Mail-order and food packers close large corrugated cases by hand: one person opens each flat blank, folds the bottom and tapes it. It is slow, hard on the back and leaves cases out of square. They need an automatic case erector that takes flat blanks from a loaded store, squares them, folds the bottom flaps, tapes the bottom and hands the open case to a packing conveyor. Operators load blanks and change case size themselves. The hall is dry, 5 to 40 °C, with much paper dust. The machine runs two shifts, 250 days a year.

The maker is a packaging-machine builder with its own fabrication, machining, assembly and electrical shops. It can buy castings, mouldings, sheet work, machined parts, drives, pneumatics and controls from the usual suppliers.

| Target | Value |
|---|---|
| Case length × width × height, top flaps standing | 200–700 × 200–500 × 175–750 mm |
| Largest blank, folded flat | 1,200 × 1,000 × 6 mm, 2.2 kg |
| Rate | 10 cases a minute |
| Store | 100 blanks of any size |
| Size change | one operator, no change parts |
| Conveyor to meet | 600 mm above the floor |
| Tape | 50 or 75 mm wide, 76 mm core |
| Room, doors shut | 5.0 m long, 2.4 m deep, 2.6 m high |
| Mass | under 1,200 kg |
| Supply | 400 V three-phase, 1.2 kW; air at 6 bar |
| Safety | reach distances to ISO 13857; opening a door stops the machine |
| Volume | 20 a year |
| Build cost | under €25,000 |

# The design

**What the brief asks of the motions**

Ten a minute leaves 6 s a case, so picking the next blank must overlap with taping the last. At 16 h a day that is about 2.4 million cycles a year in dust, which calls for sealed bearings and wipers. Twenty machines a year pay for no moulds or dies.

**1. Where the blanks stand**

The blanks stand upright beside the line, on a belt table. A flat pile of 100 blanks would weigh 220 kg, need a lift, and every blank would have to be turned upright.

A store straight behind the folding station would save the sideways carry. But the stack would then start behind the widest case and its rear folder, about 0.3 m further back. That makes 2.45 m of depth against 2.4 m. So the store stands upstream, and a carriage brings each blank up to 1,360 mm along.

A 12 mm air stroke on a 62 mm lever turns the feed pulleys 11°, which moves the belts 6.1 mm, one blank. The heaviest stack is about 300 kg. At a friction of 0.2 it needs 600 N; the drive gives 24 Nm / 0.0315 m = 760 N.

**2. Carrying a tall blank on a welded frame**

The carriage hangs from one size 20 profile rail. Two cam followers steady its foot on a folded 4 mm stainless angle. A second profile rail would need a machined seat, parallel to the first rail, over 1.8 m of welded frame. The angle's slots let it go 4 mm each way, and it is tightened to suit the carriage. This also serves the cost.

A 0.55 kW brake motor with a 10:1 worm gearbox turns a 142.6 mm pulley: 140 rpm gives 1.04 m/s and about 440 N. Carriage, head and blank come to about 60 kg, so 4.5 m/s² takes 270 N. An overrun brings ½ × 60 × 1.04² = 32 J. The motor's 880 N peak adds 18 J over the 20 mm stroke. One 70 J shock absorber above and one below share this at each end.

**3. Gripping and opening the case**

Pulling one face leaves the other stuck or bowed, so vacuum holds both. Four 60 mm bellows cups pick the blank. At 0.6 bar each could hold 170 N; the blank's weight and acceleration come to 24 N. The margin is for leaky board and cups that hold in shear.

The head needs 321 mm of travel for the widest case, so its 32 mm cylinder has a 325 mm stroke. While carrying, it pulls back with 380 N against a 40 mm stop cylinder that holds 690 N. Venting the stop lets the head back off 25 mm.

An arm on two 6206 bearings swings the end panel square. Its cylinder has at least 380 N × 50 mm = 19 Nm, or 150 N at the cups. All four cups lie within 190 mm of the corner, so they fit the 200 mm case unset. The arm rides on a 750 mm air slide and also pushes the case on. Even a 200 mm case then reaches 140 mm past the belt idlers' axes.

**4. Folding below, where flaps hang**

A kicker folds the trailing flap and a rocker the leading one. Two long stainless blades then close the side flaps and carry the case to the deck. They ride on the side belts' carriers, so one setting moves belts and blades. Each folder has a 32 mm air cylinder; servo axes would cost more for motions with two end positions.

**5. Taping on the move**

Two side belts run the case over a bought tape head. Each 0.18 kW motor and 20:1 gearbox gives 17.5 Nm, or 350 N at a 50 mm belt radius, and 0.37 m/s. A sheet-metal plate holds the case down from above.

**6. Changing size without change parts**

Self-locking Tr 20 × 4 screws set width, table height, blank width and top plate. Right- and left-hand halves keep the belts centred. Driven directly, the top plate's 575 mm would take 144 turns; a 1:3 bevel gearbox makes it 48. The blank gate has no such gearing and takes 200 turns over its full 800 mm, a price paid for simplicity.

**7. Frame, guards and lines**

The frame is welded from mostly 50 mm S235 tube. Walls are 3 mm, and 6 mm mainly where rails, hinges and drives screw in, which keeps mass down. The two bay doors are polycarbonate, bent outward to clear the pick head. Three coded door switches and two emergency stops act through two channels on the contactors, the inverter's torque and the air dump valve.

A cable chain feeds the carriage. The opening arm's hoses hang in a loop ahead of the fixed cables.

**How it is made**

- Frame, table, gate: sawn hollow section, MIG welded, powder coated. Laser-cut tabs and lugs need a clear edge for the weld.
- Covers, folders, deck: laser-cut and folded sheet; stainless where board rubs.
- Idlers, hubs, drive shafts: turned from bar. Castings would need patterns for a few dozen pieces a year.
- Panes: routed, or bent hot along one line.
- Bought: gearmotors, cylinders, rails, bearings, cups, tape head, lead screws, roller shutter, cabinet and controls.

**Assembly and service**

1. Weld and coat the frame; stand it on its feet.
2. Fit the folders, pusher and opening arm.
3. Fit the rail, lay the track loose, hang the carriage, then tighten the track with the carriage standing at each screw.
4. Fit the pick head, side belts, deck, tape head and top plate.
5. Hang the gate; push the magazine in under it and bolt it.
6. Fit panels, cabinet, lines and doors. Prove the interlocks, then run the smallest and largest cases.

The tape head lifts out of its rods. Jack screws tension and track the side belts.

**Check against the brief**

The changes called for below are not yet in the model: it still has the present drives, shock absorbers, opening cylinder, slide and short tunnel, and lacks the closing plates and roofs.

- Case sizes: met in travel (leading folder 200–700 mm, belts 200–500 mm, plate 175–750 mm, gate 400–1,200 mm); folding at the extremes to be tested.
- Blank of 2.2 kg: met by calculation; grip on poor board to be tested.
- Rate: missed. The motions add up to about 7 s for a 400 mm case and nearly 8 s for the largest blank, so about 8 a minute. The carry, the opening swing and the return of the arm's slide are the places to gain time: at the belts' 0.37 m/s the slide takes 2 s each way. The largest blank must lose nearly 2 s before release, which takes a faster carriage drive, with stronger shock absorbers, a faster opening cylinder and a slide that returns faster than it pushes; the gain is to be timed.
- Store: met. It holds 160 blanks, but about 125 when they are wider than 1,030 mm, because the table's lift post is in the way. The stack also closes the gate, so the machine stops with 25 left.
- Size change: met, no change parts. Moving the cups along their bars needs a spanner; the loose crank's set screw, hose rail, shutter locks, top finger, follower arm and filler leaf need a hex key.
- Conveyor at 600 mm: met in height, as the deck lies at 600 mm. But a 200 mm case leaves the belts with only 50 mm beyond the deck, so how the conveyor takes it over must be worked out before release. Tape: met by the bought head, for 50 to 75 mm tape on a 76 mm core.
- Room: met. 4.42 m long with the filler leaf out for the widest blanks, 2.15 m deep, 2.29 m high at the tallest case. Of the 5.0 m, 0.58 m is left for the longer tunnel.
- Mass: met by estimate, 900 kg; to be weighed.
- Power: missed at full load. Motors total 0.91 kW and the 24 V supply 0.12 kW, before motor losses. At about 75% efficiency they draw 0.91 / 0.75 + 0.12 = 1.33 kW, and a faster carriage adds to it. Before release, the drives must be chosen anew to keep within 1.2 kW, the faster carriage included; the real draw is to be tested.
- Air: met; regulated to 5.5 bar.
- Doors stop the machine: met by the circuit; the time to stop must still be worked out against the time to reach in (ISO 13855). Reach distances: missed. A 28 mm slot stays beside the gate upright, and the gap under the magazine table is 57 to 157 mm high at the usual and highest settings. These need closing plates before release, which must clear the gate's head, the bay tie and the lowest blanks. A plate fixed to the sill, 15 mm below the lowest blanks, would still leave 47 mm open under the table at its highest, so one must follow the table, and its way past the sill must be worked out. The outfeed tunnel ends only 580 mm from the belt pulleys, within an arm's 850 mm. It must be longer before release, but beyond about 615 mm of length it would meet the outfeed door's handle when the door is swung right back, so a stop for the door must be worked out with it. The tunnel's open end is large enough to lean into, so its length must be checked for that reach. Bay and outfeed have no roof: the tape blade's ends lie about 390 mm behind guards 1,455 mm high, and the carriage's drive pulley right behind the 1,950 mm end wall, both nearer than ISO 13857 allows for reaching over. They need roofs that clear the top plate's mast. The 175 mm gap under the frame must be checked too.
- Two-shift life: to be tested.
- Dust and 5 to 40 °C: not shown; the bought parts' seals and ratings, and the cabinet's heat at 40 °C, have to be worked out.
- 20 a year: met; no made piece needs a mould or die.
- Cost: not costed; parts and shop hours must be priced against the €25,000 before release. The single rail, air cylinders, hand settings and the lack of moulds and dies serve it.

design.py (build123d, millimetres) builds the pieces and their assembly, and ends with product, the parts list, where each made piece names the folder of its shop programs. Part 1 of 9:

FILE: design.py
"""Automatic case erector for large cases: magazine, pick carriage, opposing vacuum arm, flap folders, side belts and tape head."""

import math
from functools import cache

from build123d import *


LEFT, RIGHT, FRONT, BACK, DOWN, UP = (-1, 0, 0), (1, 0, 0), (0, -1, 0), (0, 1, 0), (0, 0, -1), (0, 0, 1)
CUT = Mode.SUBTRACT
PITCH = {4: 0.7, 5: 0.8, 6: 1, 8: 1.25, 10: 1.5, 12: 1.75, 16: 2, 20: 2.5}
ACCESS = {6: 11, 8: 15, 10: 18}  # passes a cap screw's head
CLEARANCE = {4: 4.5, 5: 5.5, 6: 6.6, 8: 9, 10: 11, 12: 13.5, 16: 17.5, 20: 22}


def at(x, y, z, way=UP, turn=0):
    """A place whose own z points along way."""
    return Plane((x, y, z), x_dir=BACK if way[0] else RIGHT, z_dir=way).location * Rot(0, 0, turn)


def on(piece, *spots):
    """The spots, given in a piece's own coordinates, on each of its copies."""
    return [place * spot for place in PLACES[piece] for spot in spots]


def grid(dx, dy, z=0, way=UP):
    """The four corners of a rectangle about the z axis."""
    return [at(i * dx / 2, j * dy / 2, z, way) for i in (-1, 1) for j in (-1, 1)]


def polar(r, degrees):
    return r * math.cos(math.radians(degrees)), r * math.sin(math.radians(degrees))


# Materials and finishes
S235, DC01, STAINLESS, ALUMINIUM, SHEET_ALUMINIUM = "mild steel S235", "steel DC01", "stainless steel 304", "aluminium 6061-T6", "aluminium 5052-H32"
WHITE, ZINC = "#f1f0ea paint", "zinc steel"  # RAL 9010 powder
NUTS = {4: (7, 3.2), 5: (8, 4.7), 6: (10, 5.2), 8: (13, 6.8), 10: (16, 8.4), 12: (18, 10.8), 20: (30, 18)}  # across flats, height

# The case that the machine is set for, and the range that it takes
CASE_L, CASE_W, CASE_H = 400, 400, 600  # CASE_H with the top flaps standing
MIN_W, MAX_W, MIN_H, MAX_H, MIN_BLANK, MAX_BLANK = 200, 500, 175, 750, 400, 1200
DECK_Z, CENTRE = 600, 430  # height and centre line of the case path
CASE_FRONT = CENTRE - CASE_W / 2

# Frame
TUBE, WIDE, SLIM, WALL, HEAVY_WALL, TUBE_INNER_R, SHEET = 50, 100, 40, 3, 6, 2, 2  # heavy walls take the threads of rails, drives and hinges
TOP, SKIRT_Z, BASE_Z = 2000, 160, 175
SILL_TOP, BASE_TOP = BASE_Z + TUBE, BASE_Z + WIDE
DEPTH = 2 * CENTRE
REAR_Y = DEPTH - TUBE
COLUMN_D, COLUMN_FOOT_Z = 470, 115
BED_X, BAY_TIE_X, GATE_X, FOLD_X, MID_POST_X, END_X, OUT_X, OUT_END = 835, 1305, 1465, 1565, 1830, 2650, 2870, 3630
LENGTH = OUT_END + TUBE
FOLD_END, STAND_X = 2710, 2925
BEAM_X, BEAM_Y, BEAM_Z = 700, 70, 1490
BEAM_TOP = BEAM_Z + TUBE
GATE_TOP, END_TOP, OUT_TOP, APRON_TOP, APRON_T = 1980, 1950, 1455, 590, 4
PANEL_X, PANEL_W, PANEL_Y, PANEL_D = 1025, 790, -355, 30
PANEL_MID, PANEL_BACK = PANEL_X + PANEL_W / 2, PANEL_Y + SHEET + PANEL_D
PANEL_POSTS = (PANEL_X + SHEET, PANEL_X + PANEL_W - SHEET - SLIM)
PANEL_RAILS, PANEL_STUDS = (1220, 1855), (240, 570, 900)

# Feet
FOOT_D, FOOT_TOP, FOOT_BLOCK_T, STEADY_D, STEADY_OUT, BRACKET_T = 125, 200, 20, 50, 42, 6
FEET = [(TUBE, 200, COLUMN_FOOT_Z), (1395, TUBE / 2, BASE_Z), (BAY_TIE_X + TUBE / 2, 160, BASE_Z), (OUT_END + 15, TUBE / 2, BASE_Z), (OUT_END + 15, DEPTH - TUBE / 2, BASE_Z),
        (FOLD_X + TUBE, DEPTH - TUBE / 2, BASE_Z), (END_X, DEPTH - TUBE / 2, BASE_Z)]
CASTOR_X, CASTOR_Y, CASTOR_PLATE_T = 3390, 95, 8

# Guards and doors
COLUMN_SCREWS = (285, 830, 1375, 1920)
WINDOW_W, WINDOW_Z, WINDOW_TOP, WINDOW_LAP, PANE_T, DOOR_T = 415, 410, 1145, 28, 5, 6
CONSOLE_W, CONSOLE_H, CONSOLE_Z, CONSOLE_T = 240, 345, 1295, 3
COVER_Z, COVER_TOP, WING_X, WING_Y = 1655, 1985, 1450, 320
WALL_Z = BEAM_TOP + 2  # the end wall comes down to the end tie, and shuts in the carriage drive
REAR_SCREWS = (FOLD_X + 80, 2150, END_X - 40)
GUARD_X, UPPER_PANE_Z, WASHER_T = GATE_X + 23, BEAM_Z + 2, 2  # the guards that close the back of the forming bay
PANE_WASHER_T, NUT_WASHER_T = 1.6, 1.2  # ISO 7093 washers spread the screws' load on the panes
LOCK_WASHER_T, EARTH_LUG_T, EARTH_LUG_L, EARTH_WIRE_Z = 0.7, 0.8, 22, 3
FILLER_L, FILLER_GAP, LEAF_X, LEAF_L, LEAF_Z, LEAF_TRAVEL = 435, 5, 50, 515, 300, 310
LEAF_SCREWS = ((72, LEAF_Z + 30), (72, BEAM_Z + 20), (150, BEAM_Z + 20))
TUNNEL_L, TUNNEL_H, TUNNEL_Z, TUNNEL_BORDER = 480, 890, 555, 36
TUNNEL_D, RIB_T, RIB_FOOT, RIB_SCREWS = 50, 4, 45, (16, 34)  # a rib along the top and the bottom carries a lean into the post
HINGE_H, LEAF_W, LEAF_T, HEAD_SINK = 65, 36, 8, 2.75  # the screw heads lie flush
LEAF_HOLES = ((27, -22), (19, 0), (27, 22))
LEFT_PIN, RIGHT_PIN, OUT_PIN = (108, -SHEET - LEAF_T), (END_X - 5, -LEAF_T), (OUT_END - 5, -LEAF_T)
LEFT_SKEW, RIGHT_SKEW = 42, 48  # the doors bend outward to clear the pick head
DOOR_Z, LEFT_DOOR_TOP, RIGHT_DOOR_TOP, DOOR_GAP = 183, 1990, 1968, 4
HINGES = [(LEFT_PIN, z, UP, LEFT_SKEW) for z in (285, 1103, 1920)] + [(RIGHT_PIN, z, DOWN, RIGHT_SKEW) for z in (305, 1085, 1870)] + [(OUT_PIN, z, DOWN, 0) for z in (740, 1305)]
STOP_X, STOP_Z, STOP_D, STOP_L = 2790, 505, 16, 80
STOP_TIP = Vector(RIGHT_PIN[0] - STOP_X + STOP_D / 2, STOP_L + RIGHT_PIN[1])
RIGHT_SWING = math.degrees(math.atan2(STOP_TIP.Y, STOP_TIP.X) + math.asin(LEAF_T / STOP_TIP.length)) - RIGHT_SKEW
HANDLE_PITCH, HANDLE_Z, HANDLE_PLATE_T, CATCH_D = 125, 955, 3, 24

# Carriage: it hangs from one size 20 profile rail, two rollers steady its foot on a flat track, and a toothed belt from a braked worm gearmotor drives it
TRAVERSE, POST_X, POST_Y, ARM_TOP, TROLLEY_T = 1360, 890, -150, 1705, 12
CLIP_ZS, SADDLE_H = (1110, 1210, 1340, 1560), 11  # the hose and the cable are tied to saddles down the post
RAIL_PITCH, RAIL_END, BLOCK_H = 60, 20, 30
TOP_RAIL_X, TOP_RAIL_Y, TOP_RAIL_L, LOW_RAIL_X, LOW_RAIL_L = 740, 100, 1900, 840, 1780
TRACK_Y, TRACK_T, TRACK_H, TRACK_FOOT, TRACK_FLOAT, TRACK_PLAY = 41.5, 4, 27, 38, 4, 0.4  # the track is an angle whose slots let it go TRACK_FLOAT each way
TRACK_SCREWS = [(x, -21.5) for x in range(TUBE, LOW_RAIL_L, 2 * RAIL_PITCH)]
TOP_BLOCKS, TROLLEY_X, TROLLEY_L, ROLLER_D, ROLLER_SEAT = (850, 1030), 805, 270, 30, 12
OVERRUN, BUFFER_STROKE, BUFFER_Y, BUFFER_Z, BUFFER_SEAT, SENSOR_XS, SENSOR_Y = 15, 20, BEAM_Y + 70, 36, 20.5, (1020, 2343), 215
BUFFER_OUT = OVERRUN + BUFFER_STROKE + 10  # from the trolley's end to the bracket
SKID_ENDS, LOW_BUFFER_Y = (POST_X - 2, POST_X + WIDE + 8), -8
TROLLEY_Z, SKID_Z = BEAM_TOP + BLOCK_H, BASE_TOP + BLOCK_H
PULLEY_TEETH, PULLEY_PITCH_D, PULLEY_R, BELT_W, BELT_T = 56, 142.6, 70.6, 30, 3  # HTD 8M
IDLER_X, DRIVE_X, CLAMP_H, DRIVE_PLATE_T, PILLAR_L = 880, 2560, 20, 10, 70
PULLEY_Z = TROLLEY_Z + TROLLEY_T + CLAMP_H + BELT_T + PULLEY_R
DRIVE_Y = BEAM_Y + WIDE + DRIVE_PLATE_T
BELT_Y = DRIVE_Y + PILLAR_L / 2
CLAMP_X, CLAMP_Z = 1010, PULLEY_Z - PULLEY_R
TROLLEY_TAIL = TROLLEY_L - BUFFER_STROKE  # the tail that carries the belt clamp stays clear of the drive plate while the shock absorber closes
DRIVE_PLATE_W, DRIVE_PLATE_TOP = (-105, 82), 76
PILLARS = ((-90, -95), (-90, -35), (68, -95), (68, 60))  # the second stands between the belt's runs
DRIVE_FLANGE, DRIVE_FLANGE_HOLES = 66, 50
TRAY_X, TRAY_L, CHAIN_Y, CHAIN_D, CHAIN_ZS = 1560, 1000, 40, 22, (BEAM_Z + 20, ARM_TOP - SHEET - TUBE - 11)
JUNCTION_X, JUNCTION_Z = 920, 983
# Bearing cartridge of the idlers: two 6203 on a stub axle
AXLE_D, AXLE_SHOULDER, AXLE_SEAT, RACE_D, RACE_W = 17, 10, 50, 40, 12
PRESS, JOURNAL_OVER = 0.02, 0.01  # N7 seats and k6 journals
CLUTCH_D, CLUTCH_SEAT = 35, 34.95

# Pick head: a vacuum frame on two rods, pushed by a 32 mm cylinder
BLANK_Y, LIP_Y, CUP_H, CUP_D, SQUEEZE = 486, 320, 55, 60, 10  # LIP_Y: the free lips; the bellows are pressed together by SQUEEZE on the first blank
CUP_FOLD, BACK_OFF = 20, 25  # vacuum draws the bellows in by CUP_FOLD, onto their inner stops; to let go
PICK_CARRY = CASE_FRONT + CUP_FOLD - LIP_Y  # the drawn-in lips stand on the case's line
PICK_HOME = PICK_CARRY - BACK_OFF
PICK_REACH, PICK_STROKE = BLANK_Y + SQUEEZE - LIP_Y, 325
PICK_BODY, PICK_CAP, PICK_HOLES, PICK_PORTS = PICK_STROKE + 44, 24, 32.5, (-12, -PICK_STROKE - 32)  # the holes are those of ISO 15552
ROD_D, ROD_L, ROD_X, PICK_Z, ROD_SPREAD, ROD_LEAN = 25, 445, 815, 711, 125, 19
RODS_AT = [(ROD_X + dx, PICK_Z + dz) for s in (-1, 1) for dz, dx in [polar(s * ROD_SPREAD / 2, ROD_LEAN)]]
RAM_X, RAM_Z, VALVE_Y = 855, 684, -195  # the cylinder lies low, beside the lower rod
BUSH_D, BUSH_L, BUSH_FLANGE, BUSH_HOLES, COLLAR_W = 40, 112, 8, 36, 15  # LMK25L
NOSE_Y, NOSE_T, NOSE_LOW, NOSE_TOP, GUIDE_T, GUIDE_END = 52, 15, 614, 814, 10, -263
TANDEM_D, TANDEM_L, TANDEM_NOSE, TANDEM_FLANGE, TANDEM_HOLES, KH_D, KH_L = 46, 115, 71, 72, 42, 35, 40  # each rod runs in two KH25, at the ends of a sleeve
BAR_T, BAR_Z, BAR_TOP, SLAT_T, SLAT_X, SLAT_L = 20, 385, 1300, 8, 380, 1020
BAR_BACK, HEAD_T = LIP_Y - CUP_H - CUP_FOLD, 6
HEAD_Y = BAR_BACK - BAR_T - (SLAT_T + HEAD_T) / 2
BAR_XS, SLAT_ZS, CUP_ZS, MANIFOLD_Z = (720, 1000), (525, 890), (640, 950), 1110
HEAD_X, HEAD_W, EJECTOR_X, SLAT_BRIDGE = 752, 373, 845, (790, 890)
HOSE_RAIL_D, EJECTOR_Y = 20, BAR_BACK - BAR_T - 12  # the rail is flat, so that it passes the end post with the head drawn back from the widest case
HEAD_NOTCH = (905, 600, 760)  # from this x, between these heights, the head plate is cut away for the right-hand cups and the near belt's nose
YOKE_GAP, YOKE_W, YOKE_L, YOKE_T = 51, 64, ROD_SPREAD + 36, 6  # the rods stand on a yoke ahead of the head plate, so that their sleeves can pass through the plate
YOKE_Y, ROD_THREAD = HEAD_Y + HEAD_T + YOKE_GAP, 19
ROD_EXTENSION = HEAD_Y - 5 + PICK_REACH - PICK_STROKE - NOSE_Y - 7  # beyond the standard's 7 from the cylinder's face to the rod's shoulder
# A short cylinder is the head's stop while it carries a blank; its slide lies on the guide plate's top edge, and a lever clamps it to the post at the case's width
BACKER_W, BACKER_L, BACKER_NOSE = 54, 80, 12
BACKER_Z, BACKER_LEVER_Y = NOSE_TOP + BACKER_W / 2, POST_Y + TUBE / 2
BACKER_Y = HEAD_Y + PICK_HOME - BACKER_NOSE
BAR_PLACES = [*range(440, 721, 40), *range(920, 1361, 40)]

# Opening arm: it turns about the case's trailing corner, and rides on a slide that pushes the case into the belts
STATION_X, PUSH_STROKE, CORNER_X = 1620, 750, 2200  # the case opens at STATION_X; as drawn it has been pushed to CORNER_X
PUSH_YS, PUSH_Z, RODLESS_Y, SLIDE_T, PIVOT_T, BLOCK_PITCH, DRIVER_X = (360, 720), BEAM_Z + TUBE / 2, 540, 12, 12, 170, 130
SLIDE_Z = PUSH_Z - 26 - SLIDE_T
FLOAT, DRIVE_PIN_D = 4, 16  # the rodless cylinder only pushes: its coupling floats by FLOAT across and up or down
PIVOT_Z = SLIDE_Z - PIVOT_T
HUB_H, LUG_T, ARM_REACH, HANGER_Z = 56, 8, 400, 620
# The pushing plate lies across the case's whole trailing side; a shorter, thicker plate backs it. It ends at the case's corner, where the pick head passes
WING_T, WING_Z, WING_H, WING_FRONT, WING_END, WING_FLANGE = 3, 608, 160, 8, 430, 32
BACKING_T, BACKING_Y, BACKING_Z, BACKING_H = 12, 170, 5, 140
WING_SCREWS, WING_CUP_YS, WING_CUP_ZS, PORT_L, PORT_LEAN = (35, 120), (90, MIN_W - 40), (38, WING_H - 38), 24, 30  # all four cups lie on the narrowest case's end panel, so they aren't set
HUB_Z = PIVOT_Z - HUB_H - 6
SPINDLE_D, SPINDLE_COLLAR, SPINDLE_SEAT, BIG_RACE_D, BIG_RACE_W, HUB_HOLES = 30, 40, 52, 62, 16, 47  # two 6206 take the tilt of the push
SEAT_Z = HUB_Z + HUB_H - 2
CRANK_Z = HUB_Z - LUG_T - SLIM
HANGER_X = -CUP_H - WING_T - BACKING_T
# A tab on the arm's lever ends each swing on a shock absorber, which hangs in a bracket under the pivot plate
STRIKER_R, STRIKER_W, STRIKER_H, STRIKER_BEND, OPENER_BUFFER_L, OPENER_BUTTON = 115, 30, 46, 10, 73, 6
OPENER_BRACKET = LUG_T / 2 + OPENER_BUTTON + 10 + LUG_T  # from the tab's middle to the bracket's back
# Swing cylinders: bore 32, and a stroke of twice LEVER turns a lever through 90 degrees
LEVER, CYLINDER_BASE, EYE_W, PEG_L = 50, 160, 16, 23
PIVOT_THREAD = 13  # of an ISO 7379 shoulder screw 10, M8
SWING_SHUT = CYLINDER_BASE + 2 * LEVER

# Flap folders. Three are blades hinged just under a crease and clear of the hanging flap; the long two ride on the side belts' carriers, and so follow the case's width
FOLDER_D, BLADE_T, BLADE_FACE, BLADE_OUT, BLADE_W, BLADE_PIN, BLADE_STROKE = 20, 4, 20, 24, 110, 60, 80
BLADE_Z, BLADE_ANCHOR = DECK_Z - BLADE_FACE, (-91.4, -281.9)  # from there the stroke turns a blade through 90 degrees
LONG_X, LONG_END, LONG_ARM_XS, LONG_CYLINDER_X, LONG_BEAM_X, LONG_BEAM_END, LONG_BEAM_Z = 1610, 2800, (1672, 1716, 2684), 2770, 1570, 3560, 270
BLADE_XS, BLADE_TAPER, BLADE_SKIRT = (1570, 2795), 120, 12  # each long blade is a folded channel with pointed ends, and turns on two stubs at the deck's height
PLOUGH_X, PLOUGH_L, PLOUGH_TAPER, PLOUGH_SLOPE, PLOUGH_W, PLOUGH_LIP = 2620, 260, 100, 45, 85, 20  # ploughs turn a dropped flap away from the cylinders and the carriers
LONG_BEAM_XS, GLIDE_L = (2870, 2950, 3420, 3500), 40  # screws to the carrier
KICKER_X, KICKER_L, KICKER_W, KICKER_FLAT, KICKER_TIP, STAND_T, STAND_GAP, BUSH_SEAT = STATION_X - BLADE_OUT, 120, 110, 88, 28, 12, 2.2, 14
# The leading folder lies below the longest flaps while the case opens, and its base slides along a beam to suit the case's length; as drawn it is SHORT_UP above its rest
PILLOW_H, FOLDER_BASE_T, SHORT_INSET, SHORT_BEARINGS, SHORT_LEVER_Y, CHEEK_L, CHEEK_H = 28, 8, 100, (-50, 80), 40, 260, 35
SHORT_X, SHORT_Z, SHORT_UP = STATION_X + CASE_L - SHORT_INSET, SILL_TOP + FOLDER_BASE_T + PILLOW_H, 18
SHORT_PIN = Vector(*polar(math.hypot(LEVER, LEVER), 225 + SHORT_UP))
SHORT_OUT = (SHORT_PIN - Vector(LEVER + SWING_SHUT, -LEVER)).length - SWING_SHUT  # how far its cylinder's rod is out
# Its two fingers end in pointed shoes, and are swung together for narrow cases
PADDLE_T, PADDLE_FROM, PADDLE_TO, PADDLE_W, PADDLE_Z = 3, 60, 215, 144, 12
FINGER_PIVOT, FINGER_L, FINGER_W, FINGER_SPLAY, FINGER_CLAMP_R, SHOE_H, SHOE_LEAN = (80, 36), 256, 70, 15, 105, 66, 13

# Side belts: each rides on two cross shafts, and two chain-linked screws set the gap
SIDE_IDLER_X, SIDE_SPAN, SIDE_R, SIDE_BELT_W, SIDE_Z, SIDE_H, SIDE_T, SIDE_WEB, SIDE_LIP = 2430, 1100, 47, 70, 618, 88, 4, 60, 44
SIDE_OFFSET = CASE_W / 2 + SIDE_R + BELT_T
SIDE_IN, SIDE_OUT = (CASE_W - MIN_W) / 2, (MAX_W - CASE_W) / 2
ENTRY_TAPER = 22  # the housing's top is cut back inside the belt's nose, so that a case meets only belt
SIDE_BORE, SIDE_KEY, SIDE_KEY_TO, SLIP, END_PLAY = 18, 6, 11.8, 0.04, 0.3
GEAR_BORE, GEAR_KEY, GEAR_KEY_TO, GEAR_HUB_Z, GEAR_TOP, GEAR_HUB_D = 14, 5, 9.3, 47, 110, 24  # the hollow output of a size 30 worm gearbox
SIDE_SHAFT_LOW = SIDE_H + 31.8  # below the gearbox's flange
SIDE_KEYS = ((SIDE_KEY, 50, SIDE_KEY_TO - 0.3 - SIDE_KEY, SIDE_SHAFT_LOW - 41), (GEAR_KEY, 36, GEAR_KEY_TO - 0.3 - GEAR_KEY, SIDE_SHAFT_LOW + 70))  # DIN 6885: width, length, floor and middle on the shaft
CROWN, SIDE_FLANGE, JACK_H, JACK_X, SLEEVE_L = 0.5, 2.5, 12, 28, 20
CARRIER_T, CARRIER_Y, BACKING_SCREWS = 6, 30, (480, 660, 840)
WIDTH_Z, WIDTH_SCREW_XS, CROSS_SHAFT_XS = 376, (2835, 3539), (2900, 3609)
SCREW_D, SCREW_LEAD, JOURNAL_D, NUT_D, NUT_HOLES, FLANGE_H, FLANGE_HOLES = 20, 4, 15, 30, 42, 20, 53  # Tr 20 x 4
SPROCKET_R, SPROCKET_TEETH, SPROCKET_L = 33, 15, 22  # 08B
COUPLING_L, SQUARE, SQUARE_L, LOOSE_CRANK_R = 50, 10, 25, 100  # each width screw is a right-hand and a left-hand half, coupled in the middle
SCREW_TAIL = DEPTH + FLANGE_H + SPROCKET_L + 3
COLLAR_ROOM = COLLAR_W + 3  # a clamp collar at its front bearing sets the second width screw's end play
DECK_X, DECK_W, DECK_T, TAPE_X, TAPE_L, TAPE_W = 2815, 220, 3, 2990, 430, 100
TAPE_RODS = (12, TAPE_L - 25)  # unequal, so that the head seats only one way round
# The tape head's rollers stand up in the case's path. The case swings both down through a link, and the blade by its shoe; springs raise them again, to cut the tape and wipe on its last leg
WIPER_XS, WIPER_Z, WIPER_L, WIPER_W, WIPER_UP, WIPER_R, ROCKER_R = (42, 375), -85, 135, 18, 75, 24, 35
WIPER_SWING = WIPER_UP - math.degrees(math.asin((-WIPER_Z - WIPER_R) / WIPER_L))  # until the rollers are level with the deck
ROCKER_TURN = 90 + WIPER_SWING / 2 - WIPER_UP
SPRING_WIRE, SPRING_D = 1.6, 16
KNIFE_X, KNIFE_Z, KNIFE_SWING, KNIFE_TAIL, KNIFE_STOP, SPRING_L, SPRING_Y, REEL_Z = 100, -50, 17, 50, 45, 80, 32, -280
# Top plate
LID_X, LID_L, LID_W, LID_Z, MAST_X, MAST_TOP, MAST_SCREW_X, GUIDE_H = 2420, 840, 300, DECK_Z + CASE_H + 3, 2750, 2135, 2845, 30
LID_UP, LID_DOWN = MAX_H - CASE_H, CASE_H - MIN_H
# A channel under the mast's guides carries a bevel gearbox and, at its end, the handwheel. The screw turns three times a turn; cross pins carry the torque and the plate's weight
BEVEL_W, BEVEL_RATIO, BEVEL_HUB_L, BEVEL_HUB_D, BEVEL_STUB, PIN_Z = 56, 3, 80, 26, 65, 12
WHEEL_D, WHEEL_OUT, WHEEL_LUG = 100, 335, 265  # from the screw
CHANNEL_W, CHANNEL_H, CHANNEL_T, CHANNEL_TOP = 120, 64, 5, BEAM_Z - GUIDE_H
MAST_WALL, MAST_FOOT_T, MAST_SCREW_TOP, GUIDE_WALL = 4, 6, 2140, 14
NUT_BRACKET_T, NUT_BRACKET_DROP, NUT_BOSS = 6, 172, 20  # the bracket slants down past the guides, and the nut's boss on the channel is the plate's lower stop
MAST_SCREW_Z = LID_Z + SHEET + MAST_FOOT_T + LID_UP  # the screw's end is the plate's upper stop
BEVEL_Z = CHANNEL_TOP - CHANNEL_T - BEVEL_W / 2
# A flag hangs through the top plate
FLAG_X, FLAG_Y, FLAG_Z, FLAG_T, FLAG_HUB, FLAG_L, FLAG_TOE, FLAG_TAIL, FLAG_TAIL_R = 2982, 365, 24, 15, 14, 165, 72, 40, 8
FLAG_SWING = 90 + math.degrees(math.asin((FLAG_Z - SHEET - FLAG_TAIL_R) / FLAG_TAIL))  # until its tail lands on the plate

# Magazine: a belt table on four chain-linked screws, set to the flap's height
BLANK_X, STACK_D, FLAP = GATE_X - 3 - CASE_L - CASE_W, 240, CASE_W / 2
MAG_FRONT, MAG_REAR, MAG_FAR_LEFT, MAG_LEFT, MAG_RIGHT = COLUMN_D + 1.5 * TUBE, 1290, 201, 405, 1505  # centre lines of the base
LIFT_SCREWS = [(MAG_LEFT, MAG_REAR), (MAG_FAR_LEFT, MAG_FRONT), (MAG_RIGHT, MAG_FRONT), (MAG_RIGHT, MAG_REAR)]
LIFT_UP, LIFT_DOWN, LIFT_POST_Y, LIFT_POST_TOP, CRANK_R = (CASE_W - MIN_W) / 2, (MAX_W - CASE_W) / 2, 1335, 505, 120
TABLE_Z, TABLE_TOP, EAR_REACH = 285, DECK_Z - FLAP, 34
FEED_XS, FEED_START, FEED_END, FEED_R, FEED_W, FEED_RAIL_T, FEED_STROKE = (760, 1170, 1300), 540, 1700, 30, 50, 4, 12
FEED_Z, FEED_SIDES, TAKE_UP = TABLE_TOP - BELT_T - FEED_R, (1, -1, -1), 9  # the side of each belt on which its rail stands
FEED_LEVER = FEED_Z - TABLE_Z - SLIM / 2
FEED_STEP = math.degrees(math.asin(FEED_STROKE / FEED_LEVER))
NOSE_X, LIP_H, LIP_W, LIP_XS, GATE_EYE_X = GATE_X - 5 - MAX_BLANK, 10, 60, (420, *FEED_XS), 1400  # fingers stop the blanks' bottom edges
SPINE_X, SPINE_END, FOLLOWER_T, FACE_T, STUB_L, REEL_X, FOLLOWER_ARM_Z = 1100, 1660, 8, 4, 82, 1045, 820
FOLLOWER_Y = BLANK_Y + STACK_D + FACE_T + STUB_L  # the face stands ahead of the foot, and so reaches the last blank
FOLLOWER_BACK = SPINE_END - BUSH_L - FOLLOWER_T - FOLLOWER_Y
FOLLOWER_TOP, CATCH_POST, CATCH_T, CATCH_LIFT, CATCH_LEG = 100, 20, 15, 12, 35  # a hook drops over the follower when it is drawn right back
CATCH_Y, CATCH_Z = SPINE_END + CATCH_POST / 2, TABLE_TOP + 80
FEET += [(510, MAG_REAR, BASE_Z), (MAG_RIGHT, MAG_REAR - 150, BASE_Z)]
# Gate: the left guide hangs from two shafts, and a screw sets it to the blank's width
GUIDE_FACE, RETAINER_LAP, RETAINER_T = BLANK_X - 2, 6, 10  # the retainers lap the blank's edges by so much
RETAINER_D, CLAMP_W, CLAMP_L, CLAMP_ROD, TAB_T, THUMB_L, ROD_LUG_T = 16, 24, 20, 17, 6, 16, 6  # the left ones slide on a rod, and a thumb screw locks each
RETAINER_X = GUIDE_FACE - CLAMP_W / 2
CLAMP_WING, CLAMP_WING_T, WING_GAP = 44, 4, 1  # a set screw in each clamp's wing bears on the upright, and keeps the clamp from turning
GATE_FACE, GATE_Y, GATE_LOW, GATE_Z, GATE_SHAFT_YS, END_PLATE_T = GUIDE_FACE - ROD_D, BLANK_Y, 505, 1580, (505, 595), 10
GATE_HEAD_Y, PAD_Z, PAD_T, SHIM = COLUMN_D + 6.5, 1905, 10, 3  # a pad high above the shafts takes the stack's push
TRACK_X, TRACK_L = 150, 900
GATE_SCREW_Y, GATE_SCREW_DROP = GATE_SHAFT_YS[1], 55  # the screw lies under the rear shaft
GATE_SCREW_Z, LOCK_BAR_L = GATE_Z - GATE_SCREW_DROP, 440
GATE_OUT, GATE_IN = MAX_BLANK - CASE_L - CASE_W, CASE_L + CASE_W - MIN_BLANK
GUIDE_ZS, GUIDE_L, RETAINER_Z, RETAINER_L, RETAINER_CLAMPS, TOP_BAR_Z, TOP_BAR_T, TOP_BAR_STEP, FINGER_X = (665, 1000), 880, 580, 935, (690, 1170), 1270, 15, 50, 1115
# A roller shutter behind the gate is drawn down to the stack and locked there; a hood shuts in the gate's head above it
SHUTTER_X, SHUTTER_END, SHUTTER_Y, SHUTTER_T, SHUTTER_GAP, SHUTTER_Z, SHUTTER_CASE = 120, GATE_X + 21, 530, 3, 6, 1365, 80
SHUTTER_RAIL_W, SHUTTER_RAIL_D, SHUTTER_SCREW_ZS, GUIDE_SETBACK = 22, 30, (1060, 1340), 45  # the upper stack guides start behind it
SHUTTER_LOW, SHUTTER_EDGE, SHUTTER_LIFT = DECK_Z + MIN_H - 5, DECK_Z + CASE_H + SHUTTER_GAP, 70
HOOD_X, HOOD_Y, HOOD_Z, HOOD_KNEE, HOOD_RIDGE, HOOD_SCREWS = WIDE + END_PLATE_T + SHIM, GATE_SHAFT_YS[1] + 37, 1440, 1635, 545, (260, 800, 1340)

# Swing cylinders: the joint that each turns, its base and arm, the rear pivot, the rod's pin and the sides of their heads
FEED_X, KICKER_Y, SHORT_Y = SPINE_X - SLIM / 2 - PEG_L - EYE_W / 2, CENTRE - (LUG_T + EYE_W) / 2, CENTRE + SHORT_LEVER_Y + LUG_T + EYE_W / 2
OPENER_Z, LONG_SIDES = HUB_Z + PEG_L + EYE_W / 2, [(CASE_FRONT - BLADE_OUT, 1), (CASE_FRONT + CASE_W + BLADE_OUT, -1)]  # each long folder's axis, and the way to the case
SWINGS = [
    ("open", "pusher", "opening arm", (CORNER_X + LEVER, CASE_FRONT + LEVER + SWING_SHUT, OPENER_Z), (CORNER_X + LEVER, CASE_FRONT + LEVER, OPENER_Z), (DOWN, UP)),
    ("leading flap", "frame", "leading folder", (SHORT_X + LEVER + SWING_SHUT, SHORT_Y, SHORT_Z - LEVER), (SHORT_X + SHORT_PIN.X, SHORT_Y, SHORT_Z + SHORT_PIN.Y), (BACK, BACK)),
    ("trailing flap", "frame", "trailing folder", (KICKER_X + BLADE_ANCHOR[0], KICKER_Y, BLADE_Z + BLADE_ANCHOR[1]), (KICKER_X, KICKER_Y, BLADE_Z - BLADE_PIN), (FRONT, FRONT)),
    *[(f"{name} flap", f"{side} side", f"{name} long folder", (LONG_CYLINDER_X, y + s * BLADE_ANCHOR[0], BLADE_Z + BLADE_ANCHOR[1]), (LONG_CYLINDER_X, y + s * BLADE_PIN, BLADE_Z), (LEFT, LEFT))
      for name, side, (y, s) in zip(("front", "rear"), ("near", "far"), LONG_SIDES)],
    ("stack feed", "magazine table", "feed shaft", (FEED_X, FEED_END - CYLINDER_BASE - FEED_STROKE, FEED_Z - FEED_LEVER), (FEED_X, FEED_END, FEED_Z - FEED_LEVER), (LEFT, LEFT)),
]
SWING_PORTS, BLADE_PORTS, FEED_PORTS = ((33, 67 + stroke) for stroke in (2 * LEVER, BLADE_STROKE, FEED_STROKE))
ELBOW_H, OPENER_LOOP_X, OPENER_LOOP_Y = 24, CORNER_X + 175, CASE_FRONT - 195  # a flow valve's outlet, from the cylinder's axis, and the slack that the arm winds up as it turns
AIMS = [Plane(rear, x_dir=sides[0], z_dir=Vector(pin) - Vector(rear)) for *_, rear, pin, sides in SWINGS]

# Controls
HMI_W, HMI_H, HMI_Z, BUTTON_HOLE, BUTTON_PITCH, BUTTON_ZS = 185, 155, 232, 22.5, 52, (110, 56)  # heights on the console plate
STOP_BOX_Y, STOP_BOX_Z, BEACON_X, BEACON_Y, BEACON_Z, BEACON_D, TIER = 397, 1521, 2745, 150, 1880, 70, 60
SWITCH_Z, KEY_OUT, KEY_T, SWITCH_FACE, SWITCH_D = 1032, 116, 12, 6, 28  # each key closes flat onto the magnet of its switch, whose face is SWITCH_FACE ahead of its screws
SWITCH_Y = DOOR_T + KEY_T + SWITCH_FACE  # from the door's outside
CABINET_X, CABINET_Z, CABINET_W, CABINET_D, DIN_ZS = MID_POST_X + 50, 650, 820, 250, (620, 400, 170)
CABINET_PIN, CABINET_HINGES, ISOLATOR_X = (CABINET_W + 6, CABINET_D + 6), (130, 690), 117.5
VALVES_X, VALVES_Z, VALVE_PITCH, VALVE_PORTS, AIR_UNIT_Z, PORT_Z = 1720, 820, 19, (16, 33), 1120, 500
DIN_START, DIN_ENDS, POLES_W = 25, (385, 450, 645), 45
SLOT_L, SLOT_W, SLOT_XS, SLOT_R, EARTH_Z = 200, 24, (2050, 2270, 2490), 10, 560  # 20 clear in their grommets, the slots pass no hand (ISO 13857)
GLAND_X, GLAND_Y, GLAND_PITCH, SLOT_Z, LANE_Y, CROSS_X = 110, 120, 60, 465, 796, 1530  # ways of the cables

# ---- Where each copy stands
PLACES = {}

# Frame
PLACES["Front rail"] = [Pos(BED_X, 0, BASE_Z)]
PLACES["Rear rail"] = [Pos(FOLD_X, REAR_Y, BASE_Z)]
PLACES["Bay rail"] = [Pos(WIDE, 0, BASE_Z)]
PLACES["Column foot"] = [Pos(0, 0, COLUMN_FOOT_Z)]
PLACES["Column front post"] = [Pos(0, 0, COLUMN_FOOT_Z + SLIM)]
PLACES["Column rear post"] = [Pos(0, COLUMN_D - TUBE, COLUMN_FOOT_Z + SLIM)]
PLACES["Column lid"] = [Pos(0, 0, TOP - SHEET)]
PLACES["Foot end plate"] = [at(WIDE / 2, 0, COLUMN_FOOT_Z + SLIM / 2, FRONT), at(WIDE / 2, COLUMN_D, COLUMN_FOOT_Z + SLIM / 2, BACK)]
PLACES["Sill"] = [Pos(TUBE, COLUMN_D, BASE_Z)]
PLACES["Bay tie"] = [Pos(BAY_TIE_X, TUBE, BASE_Z)]
PLACES["Cross member"] = [Pos(x, TUBE, BASE_Z) for x in (FOLD_X, FOLD_END, STAND_X, OUT_END)]
PLACES["Gate post"] = [Pos(GATE_X, COLUMN_D, SILL_TOP)]
PLACES["Header"] = [Pos(WIDE, COLUMN_D - TUBE, BEAM_Z)]
PLACES["Top tie"] = [Pos(TUBE, COLUMN_D, GATE_TOP - TUBE)]
PLACES["End post"] = [Pos(END_X, 0, BASE_TOP)]
PLACES["Rear end post"] = [Pos(END_X, REAR_Y, BASE_TOP)]
PLACES["Rear post"] = [Pos(FOLD_X, REAR_Y, BASE_TOP)]
PLACES["Cabinet post"] = [Pos(MID_POST_X, REAR_Y, BASE_TOP)]
PLACES["Rear top rail"] = [Pos(GATE_X, REAR_Y, BEAM_Z)]
PLACES["End tie"] = [Pos(END_X, TUBE, BEAM_Z)]
PLACES["End top tie"] = [Pos(END_X, TUBE, END_TOP - TUBE)]
PLACES["Rear tie"] = [Pos(GATE_X, COLUMN_D + TUBE, BEAM_Z)]
PLACES["Top beam"] = [Pos(BEAM_X, BEAM_Y, BEAM_Z)]
PLACES["Beam tie"] = [Pos(x, BEAM_Y + WIDE, BEAM_Z) for x in (BEAM_X, GATE_X)]
PLACES["Outfeed entry post"] = [Pos(OUT_X - WIDE, 0, BASE_TOP)]
PLACES["Post infill"] = [Pos(END_X + TUBE, HEAVY_WALL + TUBE_INNER_R, BASE_TOP)]
PLACES["Rear entry post"] = [Pos(OUT_X - WIDE, REAR_Y, BASE_TOP)]
PLACES["Outfeed exit post"] = [Pos(OUT_END, 0, BASE_TOP)]
PLACES["Rear exit post"] = [Pos(OUT_END, REAR_Y, BASE_TOP)]
PLACES["Cross member"] += [Pos(OUT_END, REAR_Y, OUT_TOP - TUBE) * Rot(0, 0, 90)]  # the rear guard's top rail
PLACES["Front apron"] = [Pos(OUT_X, APRON_T, BASE_TOP)]
PLACES["Rear apron"] = [Pos(OUT_X, DEPTH - APRON_T, BASE_TOP)]
PLACES["Panel strut"] = [Pos(x, PANEL_BACK, BASE_Z + 5) for x in PANEL_POSTS]
PLACES["Panel post"] = [at(PANEL_POSTS[0], PANEL_Y + SHEET, SKIRT_Z + 5)]
PLACES["Right panel post"] = [Pos(PANEL_POSTS[1], PANEL_Y + SHEET, SKIRT_Z + 5)]
PLACES["Panel rail"] = [Pos(PANEL_POSTS[0] + SLIM, PANEL_Y + SHEET, z - SLIM / 2) for z in PANEL_RAILS]
PLACES["Upper strut"] = [Pos(GATE_X + 5, PANEL_BACK, PANEL_RAILS[1] - SLIM / 2)]
PLACES["Foot block"] = [at(x, y, z, DOWN) for x, y, z in FEET]
PLACES["Castor plate"] = [at(CASTOR_X, CASTOR_Y, BASE_Z, DOWN), at(CASTOR_X, DEPTH - CASTOR_Y, BASE_Z, DOWN, 180)]
PLACES["Steady bracket"] = [at(WIDE / 2, -BRACKET_T, COLUMN_FOOT_Z - 8), at(WIDE / 2, COLUMN_D + BRACKET_T, COLUMN_FOOT_Z - 8, UP, 180)]
PLACES["Steady bracket screw"] = on("Steady bracket", *[at(x, -BRACKET_T, SLIM / 2 + 13, FRONT) for x in (-27, 27)])
PLACES["Foot stem"] = [at(x, y, FOOT_TOP) for x, y, z in FEET]
PLACES["Foot pad"] = [Pos(x, y, 0) for x, y, z in FEET]
PLACES["Foot nut"] = [at(x, y, z - FOOT_BLOCK_T, DOWN) for x, y, z in FEET]
PLACES["Steady stem"] = [place * Pos(0, -STEADY_OUT + 4, 38) for place in PLACES["Steady bracket"]]
PLACES["Steady pad"] = [Pos(place.position.X, place.position.Y, 0) for place in PLACES["Steady stem"]]
PLACES["Castor fork"] = on("Castor plate", Pos(0, 0, CASTOR_PLATE_T))
PLACES["Castor wheel"] = on("Castor fork", at(0, 0, 66, BACK))
PLACES["Castor bolt"] = on("Castor fork", *grid(82, 62, 4))
PLACES["Frame bolt"] = [at(x, 0, z, FRONT) for x, z in ((1095, 208), (END_X + 30, 200), (2816, 234), (END_X + 30, 1500))]  # they close the threads for the transport brackets

# Guards and doors
PLACES["Column cover"] = [Pos(0, 0, SKIRT_Z)]
PLACES["Column screw"] = [at(-SHEET, TUBE / 2, z, LEFT) for z in COLUMN_SCREWS] + [at(TUBE / 2, COLUMN_D + SHEET, z, BACK) for z in COLUMN_SCREWS[::3]]
PLACES["Centre panel"] = [at(PANEL_MID, PANEL_Y + SHEET, SKIRT_Z, FRONT)]
PLACES["Panel screw"] = [at(PANEL_MID + dx, PANEL_Y, PANEL_RAILS[1], FRONT) for dx in (-210, 0, 210)] + [at(x, PANEL_Y, PANEL_RAILS[0], FRONT) for x in (PANEL_POSTS[0] + SLIM / 2, PANEL_MID, PANEL_POSTS[1] + SLIM / 2)]
PLACES["Panel stud"] = [at(x + SLIM / 2, PANEL_Y, z, BACK) for x in PANEL_POSTS for z in PANEL_STUDS]  # pressed in flush and painted over
PLACES["Panel stud nut"] = on("Panel stud", Pos(0, 0, SHEET + WALL))
PLACES["Window"] = [at(PANEL_MID, PANEL_Y + SHEET + PANE_T, WINDOW_Z, FRONT)]
PLACES["Window screw"] = on("Window", *[Pos(s * (WINDOW_W / 2 + 14), (WINDOW_TOP - WINDOW_Z) / 2 + k * 316, PANE_T + SHEET) for s in (-1, 1) for k in (-1, 0, 1)], *[Pos(s * 114, v, PANE_T + SHEET) for s in (-1, 1) for v in (-14, WINDOW_TOP - WINDOW_Z + 14)])
PLACES["Top cover"] = [Pos(WIDE + 2, COLUMN_D, COVER_Z)]
PLACES["Top cover screw"] = [at(x, COLUMN_D - SHEET, GATE_TOP - TUBE + 17, FRONT) for x in (160, 360, 1410)]
PLACES["Wing screw"] = [at(WING_X - SHEET, WING_Y + 15, PANEL_RAILS[1], LEFT)]
PLACES["Wing spacer"] = on("Wing screw", at(0, 0, -SHEET, DOWN))
PLACES["End wall"] = [at(END_X - SHEET, 0, WALL_Z, RIGHT)]
PLACES["End wall screw"] = [at(END_X - SHEET, y, z, LEFT) for y in (TUBE / 2, DEPTH - TUBE / 2) for z in (WALL_Z + 78, END_TOP - 120)]
PLACES["Rear panel"] = [at(FOLD_X, DEPTH + SHEET, BASE_TOP - 40, FRONT)]
PLACES["Rear panel screw"] = [at(x, DEPTH + SHEET, BASE_TOP - 20, BACK) for x in REAR_SCREWS]
PLACES["Side guard"] = [Pos(GUARD_X, COLUMN_D + TUBE, SILL_TOP + 2)]
PLACES["Side guard screw"] = [at(GUARD_X + 14, COLUMN_D + TUBE + SHEET, z, BACK) for z in (800, 1350)] + [at(FOLD_X + TUBE / 2, DEPTH + 2 * SHEET, z, BACK) for z in (330, 880, 1430)]
PLACES["Upper rear pane"] = [Pos(GUARD_X, DEPTH + SHEET, UPPER_PANE_Z)]
PLACES["Upper pane screw"] = [at(x, DEPTH + SHEET + DOOR_T + PANE_WASHER_T, z, BACK) for x, z in (*[(x, BEAM_Z + TUBE / 2) for x in REAR_SCREWS], (END_X + TUBE / 2, 1720), (END_X + TUBE / 2, END_TOP - 30))]
PLACES["Rear pane"] = [at(OUT_X - 30, DEPTH + PANE_T, APRON_TOP + 4, FRONT)]
PLACES["Rear pane screw"] = [at(x, DEPTH + PANE_T + PANE_WASHER_T, z, BACK) for x in (OUT_X - 16, OUT_END + TUBE / 2) for z in (APRON_TOP + 50, 1020, OUT_TOP - 70)]
PLACES["Pane washer"] = [place for screw in ("Upper pane screw", "Rear pane screw") for place in on(screw, Pos(0, 0, -PANE_WASHER_T))]
PLACES["Tunnel frame"] = [at(LENGTH, 0, TUNNEL_Z), at(LENGTH, DEPTH, TUNNEL_Z + TUNNEL_H, DOWN)]
PLACES["Tunnel rib"] = on("Tunnel frame", at(SHEET, TUNNEL_D / 2, 0), at(SHEET, TUNNEL_D / 2, TUNNEL_H, DOWN))
PLACES["Tunnel screw"] = on("Tunnel frame", at(SHEET, TUBE / 2, TUNNEL_H / 2, RIGHT))
PLACES["Rib screw"] = on("Tunnel frame", *[at(SHEET + RIB_T, y, z, RIGHT) for y in RIB_SCREWS for z in (25, TUNNEL_H - 25)])
PLACES["Tunnel pane"] = on("Tunnel frame", at(TUNNEL_L / 2, SHEET, TUNNEL_H / 2, BACK))
PLACES["Tunnel pane screw"] = on("Tunnel pane", *[at(s * (TUNNEL_L / 2 - 22), v, -SHEET, DOWN) for s in (-1, 1) for v in (-350, 0, 350)], *grid(254, TUNNEL_H - 46, -SHEET, DOWN))
PLACES["Pane nut"] = [place for screw in ("Window screw", "Tunnel pane screw") for place in on(screw, at(0, 0, -PANE_T - SHEET - NUT_WASHER_T, DOWN))]
PLACES["Nut washer"] = on("Pane nut", Pos(0, 0, -NUT_WASHER_T))
PLACES["Left door"] = [Pos(*LEFT_PIN, DOOR_Z)]
PLACES["Right door"] = [Pos(*RIGHT_PIN, DOOR_Z)]
PLACES["Outfeed door"] = [at(OUT_X + DOOR_GAP, DOOR_T, APRON_TOP + DOOR_GAP, FRONT)]
PLACES["Hinge leaf"] = [at(*pin, z, way, 0 if way == UP else 180) for pin, z, way, skew in HINGES]
PLACES["Hinge flap"] = [place * Rot(0, 0, -hinge[3]) for place, hinge in zip(PLACES["Hinge leaf"], HINGES)]
PLACES["Hinge backer"] = on("Hinge flap", at(0, LEAF_T + DOOR_T, 0, BACK))

PLACES["Hinge screw"] = on("Hinge leaf", *[at(-u, HEAD_SINK, v, FRONT) for u, v in LEAF_HOLES])
PLACES["Door screw"] = on("Hinge flap", *[at(u, HEAD_SINK, v, FRONT) for u, v in LEAF_HOLES])
PLACES["Handle plate"] = [at(PANEL_X - 57, PANEL_Y, HANDLE_Z, FRONT), at(PANEL_X + PANEL_W + 57, PANEL_Y, HANDLE_Z, FRONT, 180), at(OUT_X + 52, 0, HANDLE_Z + 35, FRONT, 180)]
PLACES["Door handle"] = on("Handle plate", Pos(-19, 0, HANDLE_PLATE_T))
PLACES["Handle screw"] = on("Door handle", *[at(0, s * HANDLE_PITCH / 2, -HANDLE_PLATE_T - DOOR_T, DOWN) for s in (-1, 1)])
PLACES["Door buffer"] = [at(x, PANEL_Y + DOOR_T + CATCH_D / 2, z, way) for x, way in ((PANEL_POSTS[0], LEFT), (PANEL_POSTS[1] + SLIM, RIGHT)) for z in (350, 1820)] + [at(OUT_X, DOOR_T + CATCH_D / 2, 1400, RIGHT)]
PLACES["Door stop"] = [at(STOP_X, 0, STOP_Z, FRONT)]

# Carriage
PLACES["Top rail"] = [Pos(TOP_RAIL_X, TOP_RAIL_Y, BEAM_TOP)]
PLACES["Lower rail"] = [Pos(LOW_RAIL_X, TRACK_Y, BASE_TOP)]
PLACES["Rail screw"] = on("Top rail", *[Pos(x, 0, 9) for x in range(RAIL_END, TOP_RAIL_L, RAIL_PITCH)])
PLACES["Track washer"] = on("Lower rail", *[Pos(x, y, TRACK_T) for x, y in TRACK_SCREWS])
PLACES["Track screw"] = on("Track washer", Pos(0, 0, PANE_WASHER_T))
PLACES["Top block"] = [Pos(x, TOP_RAIL_Y, BEAM_TOP) for x in TOP_BLOCKS]
PLACES["Trolley plate"] = [Pos(TROLLEY_X, BEAM_Y, TROLLEY_Z)]
PLACES["Skid plate"] = [Pos(POST_X, POST_Y, SKID_Z)]
PLACES["Roller stud"] = [Pos(POST_X + WIDE / 2, TRACK_Y + s * (TRACK_T + ROLLER_D + TRACK_PLAY) / 2, SKID_Z) for s in (-1, 1)]
PLACES["Track roller"] = PLACES["Roller stud"][:]
PLACES["Roller nut"] = on("Roller stud", Pos(0, 0, TROLLEY_T))
PLACES["Carriage post"] = [Pos(POST_X, POST_Y, SKID_Z + TROLLEY_T)]
PLACES["Post lid"] = [Pos(POST_X, POST_Y, ARM_TOP - SHEET)]
PLACES["Carriage arm"] = [Pos(POST_X, POST_Y + TUBE, ARM_TOP - SHEET - TUBE)]
PLACES["Carriage neck"] = [Pos(POST_X, TOP_RAIL_Y - TUBE / 2, TROLLEY_Z + TROLLEY_T)]
PLACES["Block screw"] = on("Top block", *grid(36, 32, BLOCK_H + TROLLEY_T))
PLACES["Idler bracket"] = [at(IDLER_X, DRIVE_Y, PULLEY_Z, FRONT)]
PLACES["Drive plate"] = [at(DRIVE_X, DRIVE_Y, PULLEY_Z, FRONT)]
PLACES["Drive plate screw"] = [at(x, DRIVE_Y, BEAM_Z + TUBE / 2 + dz, BACK) for x in (IDLER_X - 110, IDLER_X - 52, IDLER_X + 6, DRIVE_X - 66, DRIVE_X, DRIVE_X + 66) for dz in (-9, 9)]
PLACES["Drive pillar"] = [place * spot for place in PLACES["Drive plate"] for spot in [at(x, y, 0, DOWN) for x, y in PILLARS]]
PLACES["Motor plate"] = [at(DRIVE_X, DRIVE_Y + PILLAR_L, PULLEY_Z, BACK)]
PLACES["Pillar screw"] = on("Drive pillar", at(0, 0, -DRIVE_PLATE_T, DOWN), Pos(0, 0, PILLAR_L + DRIVE_PLATE_T))
PLACES["Carriage gearmotor"] = [at(DRIVE_X, DRIVE_Y + PILLAR_L + DRIVE_PLATE_T, PULLEY_Z, BACK)]
PLACES["Carriage drive shaft"] = PLACES["Carriage gearmotor"][:]
PLACES["Gearmotor bolt"] = on("Carriage gearmotor", *grid(80, 80, -DRIVE_PLATE_T, DOWN))
PLACES["Drive pulley"] = [at(DRIVE_X, BELT_Y, PULLEY_Z, BACK)]
PLACES["Idler pulley"] = [at(IDLER_X, BELT_Y, PULLEY_Z, FRONT)]
PLACES["Drive bearing"] = on("Drive plate", at(0, 0, DRIVE_PLATE_T, UP, 45))
PLACES["Drive bearing ring"] = on("Drive plate", Pos(0, 0, DRIVE_PLATE_T))
PLACES["Drive set screw"] = on("Drive bearing ring", at(15, 0, 29, RIGHT)) + on("Drive pulley", at(-15, 0, -26, LEFT))
PLACES["Drive bearing screw"] = on("Drive bearing", *grid(DRIVE_FLANGE_HOLES, DRIVE_FLANGE_HOLES, 8))
PLACES["Toothed belt"] = [at(IDLER_X, BELT_Y + BELT_W / 2, PULLEY_Z, FRONT)]
PLACES["Belt clamp"] = [Pos(CLAMP_X, BELT_Y, TROLLEY_Z + TROLLEY_T)]
PLACES["Belt clamp plate"] = [Pos(CLAMP_X, BELT_Y, CLAMP_Z)]
PLACES["Belt clamp screw"] = on("Belt clamp plate", *grid(56, 46, 8))
PLACES["Buffer bracket"] = [at(TROLLEY_X - BUFFER_OUT, BUFFER_Y, BEAM_TOP), at(TROLLEY_X + TROLLEY_L + TRAVERSE + BUFFER_OUT, BUFFER_Y, BEAM_TOP, UP, 180)]
PLACES["Buffer lug"] = [at(x, 0, BASE_TOP, RIGHT) for x in (SKID_ENDS[0] - BUFFER_OUT - LUG_T, SKID_ENDS[1] + TRAVERSE + BUFFER_OUT)]
PLACES["Carriage buffer"] = on("Buffer bracket", at(10, 0, BUFFER_Z, RIGHT)) + [lug * at(LOW_BUFFER_Y, BUFFER_Z, z, way) for lug, z, way in zip(PLACES["Buffer lug"], (LUG_T + 10, -10), (UP, DOWN))]
PLACES["Sensor bracket"] = [Pos(x, BEAM_Y + WIDE, BEAM_TOP) for x in SENSOR_XS]
PLACES["Sensor bracket screw"] = on("Sensor bracket", *[at(x, WALL, -28, BACK) for x in (-12, 12)])
PLACES["Carriage sensor"] = [Pos(x, SENSOR_Y, TROLLEY_Z - 4) for x in SENSOR_XS]  # the trolley passes over them
PLACES["Lock nut"] = on("Steady bracket", Pos(0, -STEADY_OUT + 4, BRACKET_T)) + [at(x, SENSOR_Y, BEAM_TOP + z, way) for x in SENSOR_XS for z, way in ((WALL, UP), (0, DOWN))]
PLACES["Chain tray"] = [Pos(TRAY_X, BEAM_Y, BEAM_Z)]
PLACES["Chain tray screw"] = on("Chain tray", *[at(x, -SHEET, 32, FRONT) for x in (40, TRAY_L / 2, TRAY_L - 40)])
PLACES["Junction box"] = [at(JUNCTION_X, POST_Y, JUNCTION_Z, FRONT)]
PLACES["Junction lid"] = on("Junction box", Pos(0, 0, 62))
PLACES["Junction gland"] = on("Junction box", *[at(x, s * 75, 35, BACK if s > 0 else FRONT) for x, s in ((-50, 1), (-20, 1), (-50, -1))], at(-75, 42, 35, LEFT))
PLACES["Junction box screw"] = on("Junction box", *[Pos(35, v, 3) for v in (-45, 45)], *[Pos(-10, v, 3) for v in (-45, 45)])
PLACES["Junction lid screw"] = on("Junction lid", *grid(132, 132, 7))

# Pick head
PLACES["Guide plate"] = [at(POST_X - GUIDE_T, 0, NOSE_LOW, RIGHT)]
PLACES["Guide plate screw"] = on("Guide plate", *[at(POST_Y + TUBE / 2 + dy, z, 0, DOWN) for z in (14, 108, 184) for dy in (-9, 9)])
PLACES["Nose plate"] = [at(ROD_X, NOSE_Y, PICK_Z, BACK)]
PLACES["Nose plate screw"] = on("Guide plate", *[Pos(NOSE_Y + NOSE_T / 2, z, GUIDE_T) for z in (12, 32, 110, 188)])
PLACES["Bushing sleeve"] = [at(x, NOSE_Y + TANDEM_NOSE, z, FRONT) for x, z in RODS_AT]
PLACES["Pick bushing"] = on("Bushing sleeve", at(0, 0, KH_L, DOWN), Pos(0, 0, TANDEM_L - KH_L))
PLACES["Sleeve screw"] = on("Bushing sleeve", *grid(TANDEM_HOLES, TANDEM_HOLES, TANDEM_NOSE + BUSH_FLANGE))
PLACES["Pick cylinder"] = [at(RAM_X, NOSE_Y, RAM_Z, BACK)]
PLACES["Pick cylinder screw"] = on("Pick cylinder", *grid(PICK_HOLES, PICK_HOLES, NOSE_T))
PLACES["Pick piston rod"] = [at(RAM_X, HEAD_Y - 5, RAM_Z, BACK)]
PLACES["Head plate"] = [at(HEAD_X, HEAD_Y + HEAD_T, SLAT_ZS[0] + SLIM / 2, FRONT)]
PLACES["Piston nut"] = [at(RAM_X, HEAD_Y + HEAD_T, RAM_Z, BACK)]
PLACES["Piston back nut"] = PLACES["Pick piston rod"][:]
PLACES["Rod yoke"] = [at(ROD_X, YOKE_Y, PICK_Z, BACK, ROD_LEAN)]
PLACES["Pick rod"] = [at(x, YOKE_Y, z, FRONT) for x, z in RODS_AT]
PLACES["Pick rod screw"] = on("Pick rod", at(0, 0, -YOKE_T, DOWN))
PLACES["Stop slide"] = [at(POST_X - GUIDE_T, BACKER_Y, BACKER_Z, RIGHT)]
PLACES["Stop slide lever"] = [at(POST_X - GUIDE_T, BACKER_LEVER_Y, BACKER_Z, LEFT, -90)]
PLACES["Stop cylinder"] = [at(POST_X + BACKER_W / 2, BACKER_Y, BACKER_Z, BACK, 180)]
PLACES["Stop plunger"] = PLACES["Stop cylinder"][:]
PLACES["Stop cylinder screw"] = on("Stop cylinder", at(21 - BACKER_W / 2, 16, -10, LEFT), at(21 - BACKER_W / 2, -16, 10 - BACKER_L, LEFT))
PLACES["Cup slat"] = [at(SLAT_X, BAR_BACK - BAR_T, z, FRONT) for z in SLAT_ZS]
PLACES["Cup bar"] = [Pos(x, BAR_BACK - BAR_T, BAR_Z) for x in BAR_XS]
PLACES["Bar lever"] = [at(x, BAR_BACK - BAR_T - SLAT_T, z, FRONT, turn) for (x, z), turn in zip([(x, z) for x in BAR_XS for z in SLAT_ZS], (-50, 55, 110, -65))]
PLACES["Pick cup stem"] = [at(x, BAR_BACK, z, BACK) for x in BAR_XS for z in CUP_ZS]
PLACES["Pick cup"] = on("Pick cup stem", Pos(0, 0, CUP_FOLD))
PLACES["Pick cup nut"] = on("Pick cup stem", at(0, 0, -BAR_T, DOWN))
PLACES["Hose rail"] = [Pos(SLAT_X + 10, BAR_BACK - BAR_T - HOSE_RAIL_D, MANIFOLD_Z - SLIM / 2)]
PLACES["Hose rail screw"] = [at(x, BAR_BACK, MANIFOLD_Z, BACK) for x in BAR_XS]
PLACES["Hose rail plug"] = on("Hose rail", at(0, HOSE_RAIL_D / 2, SLIM / 2, LEFT), at(SLAT_L + 40, HOSE_RAIL_D / 2, SLIM / 2, RIGHT))
PLACES["Pick ejector"] = [Pos(EJECTOR_X, EJECTOR_Y, MANIFOLD_Z + SLIM / 2)]
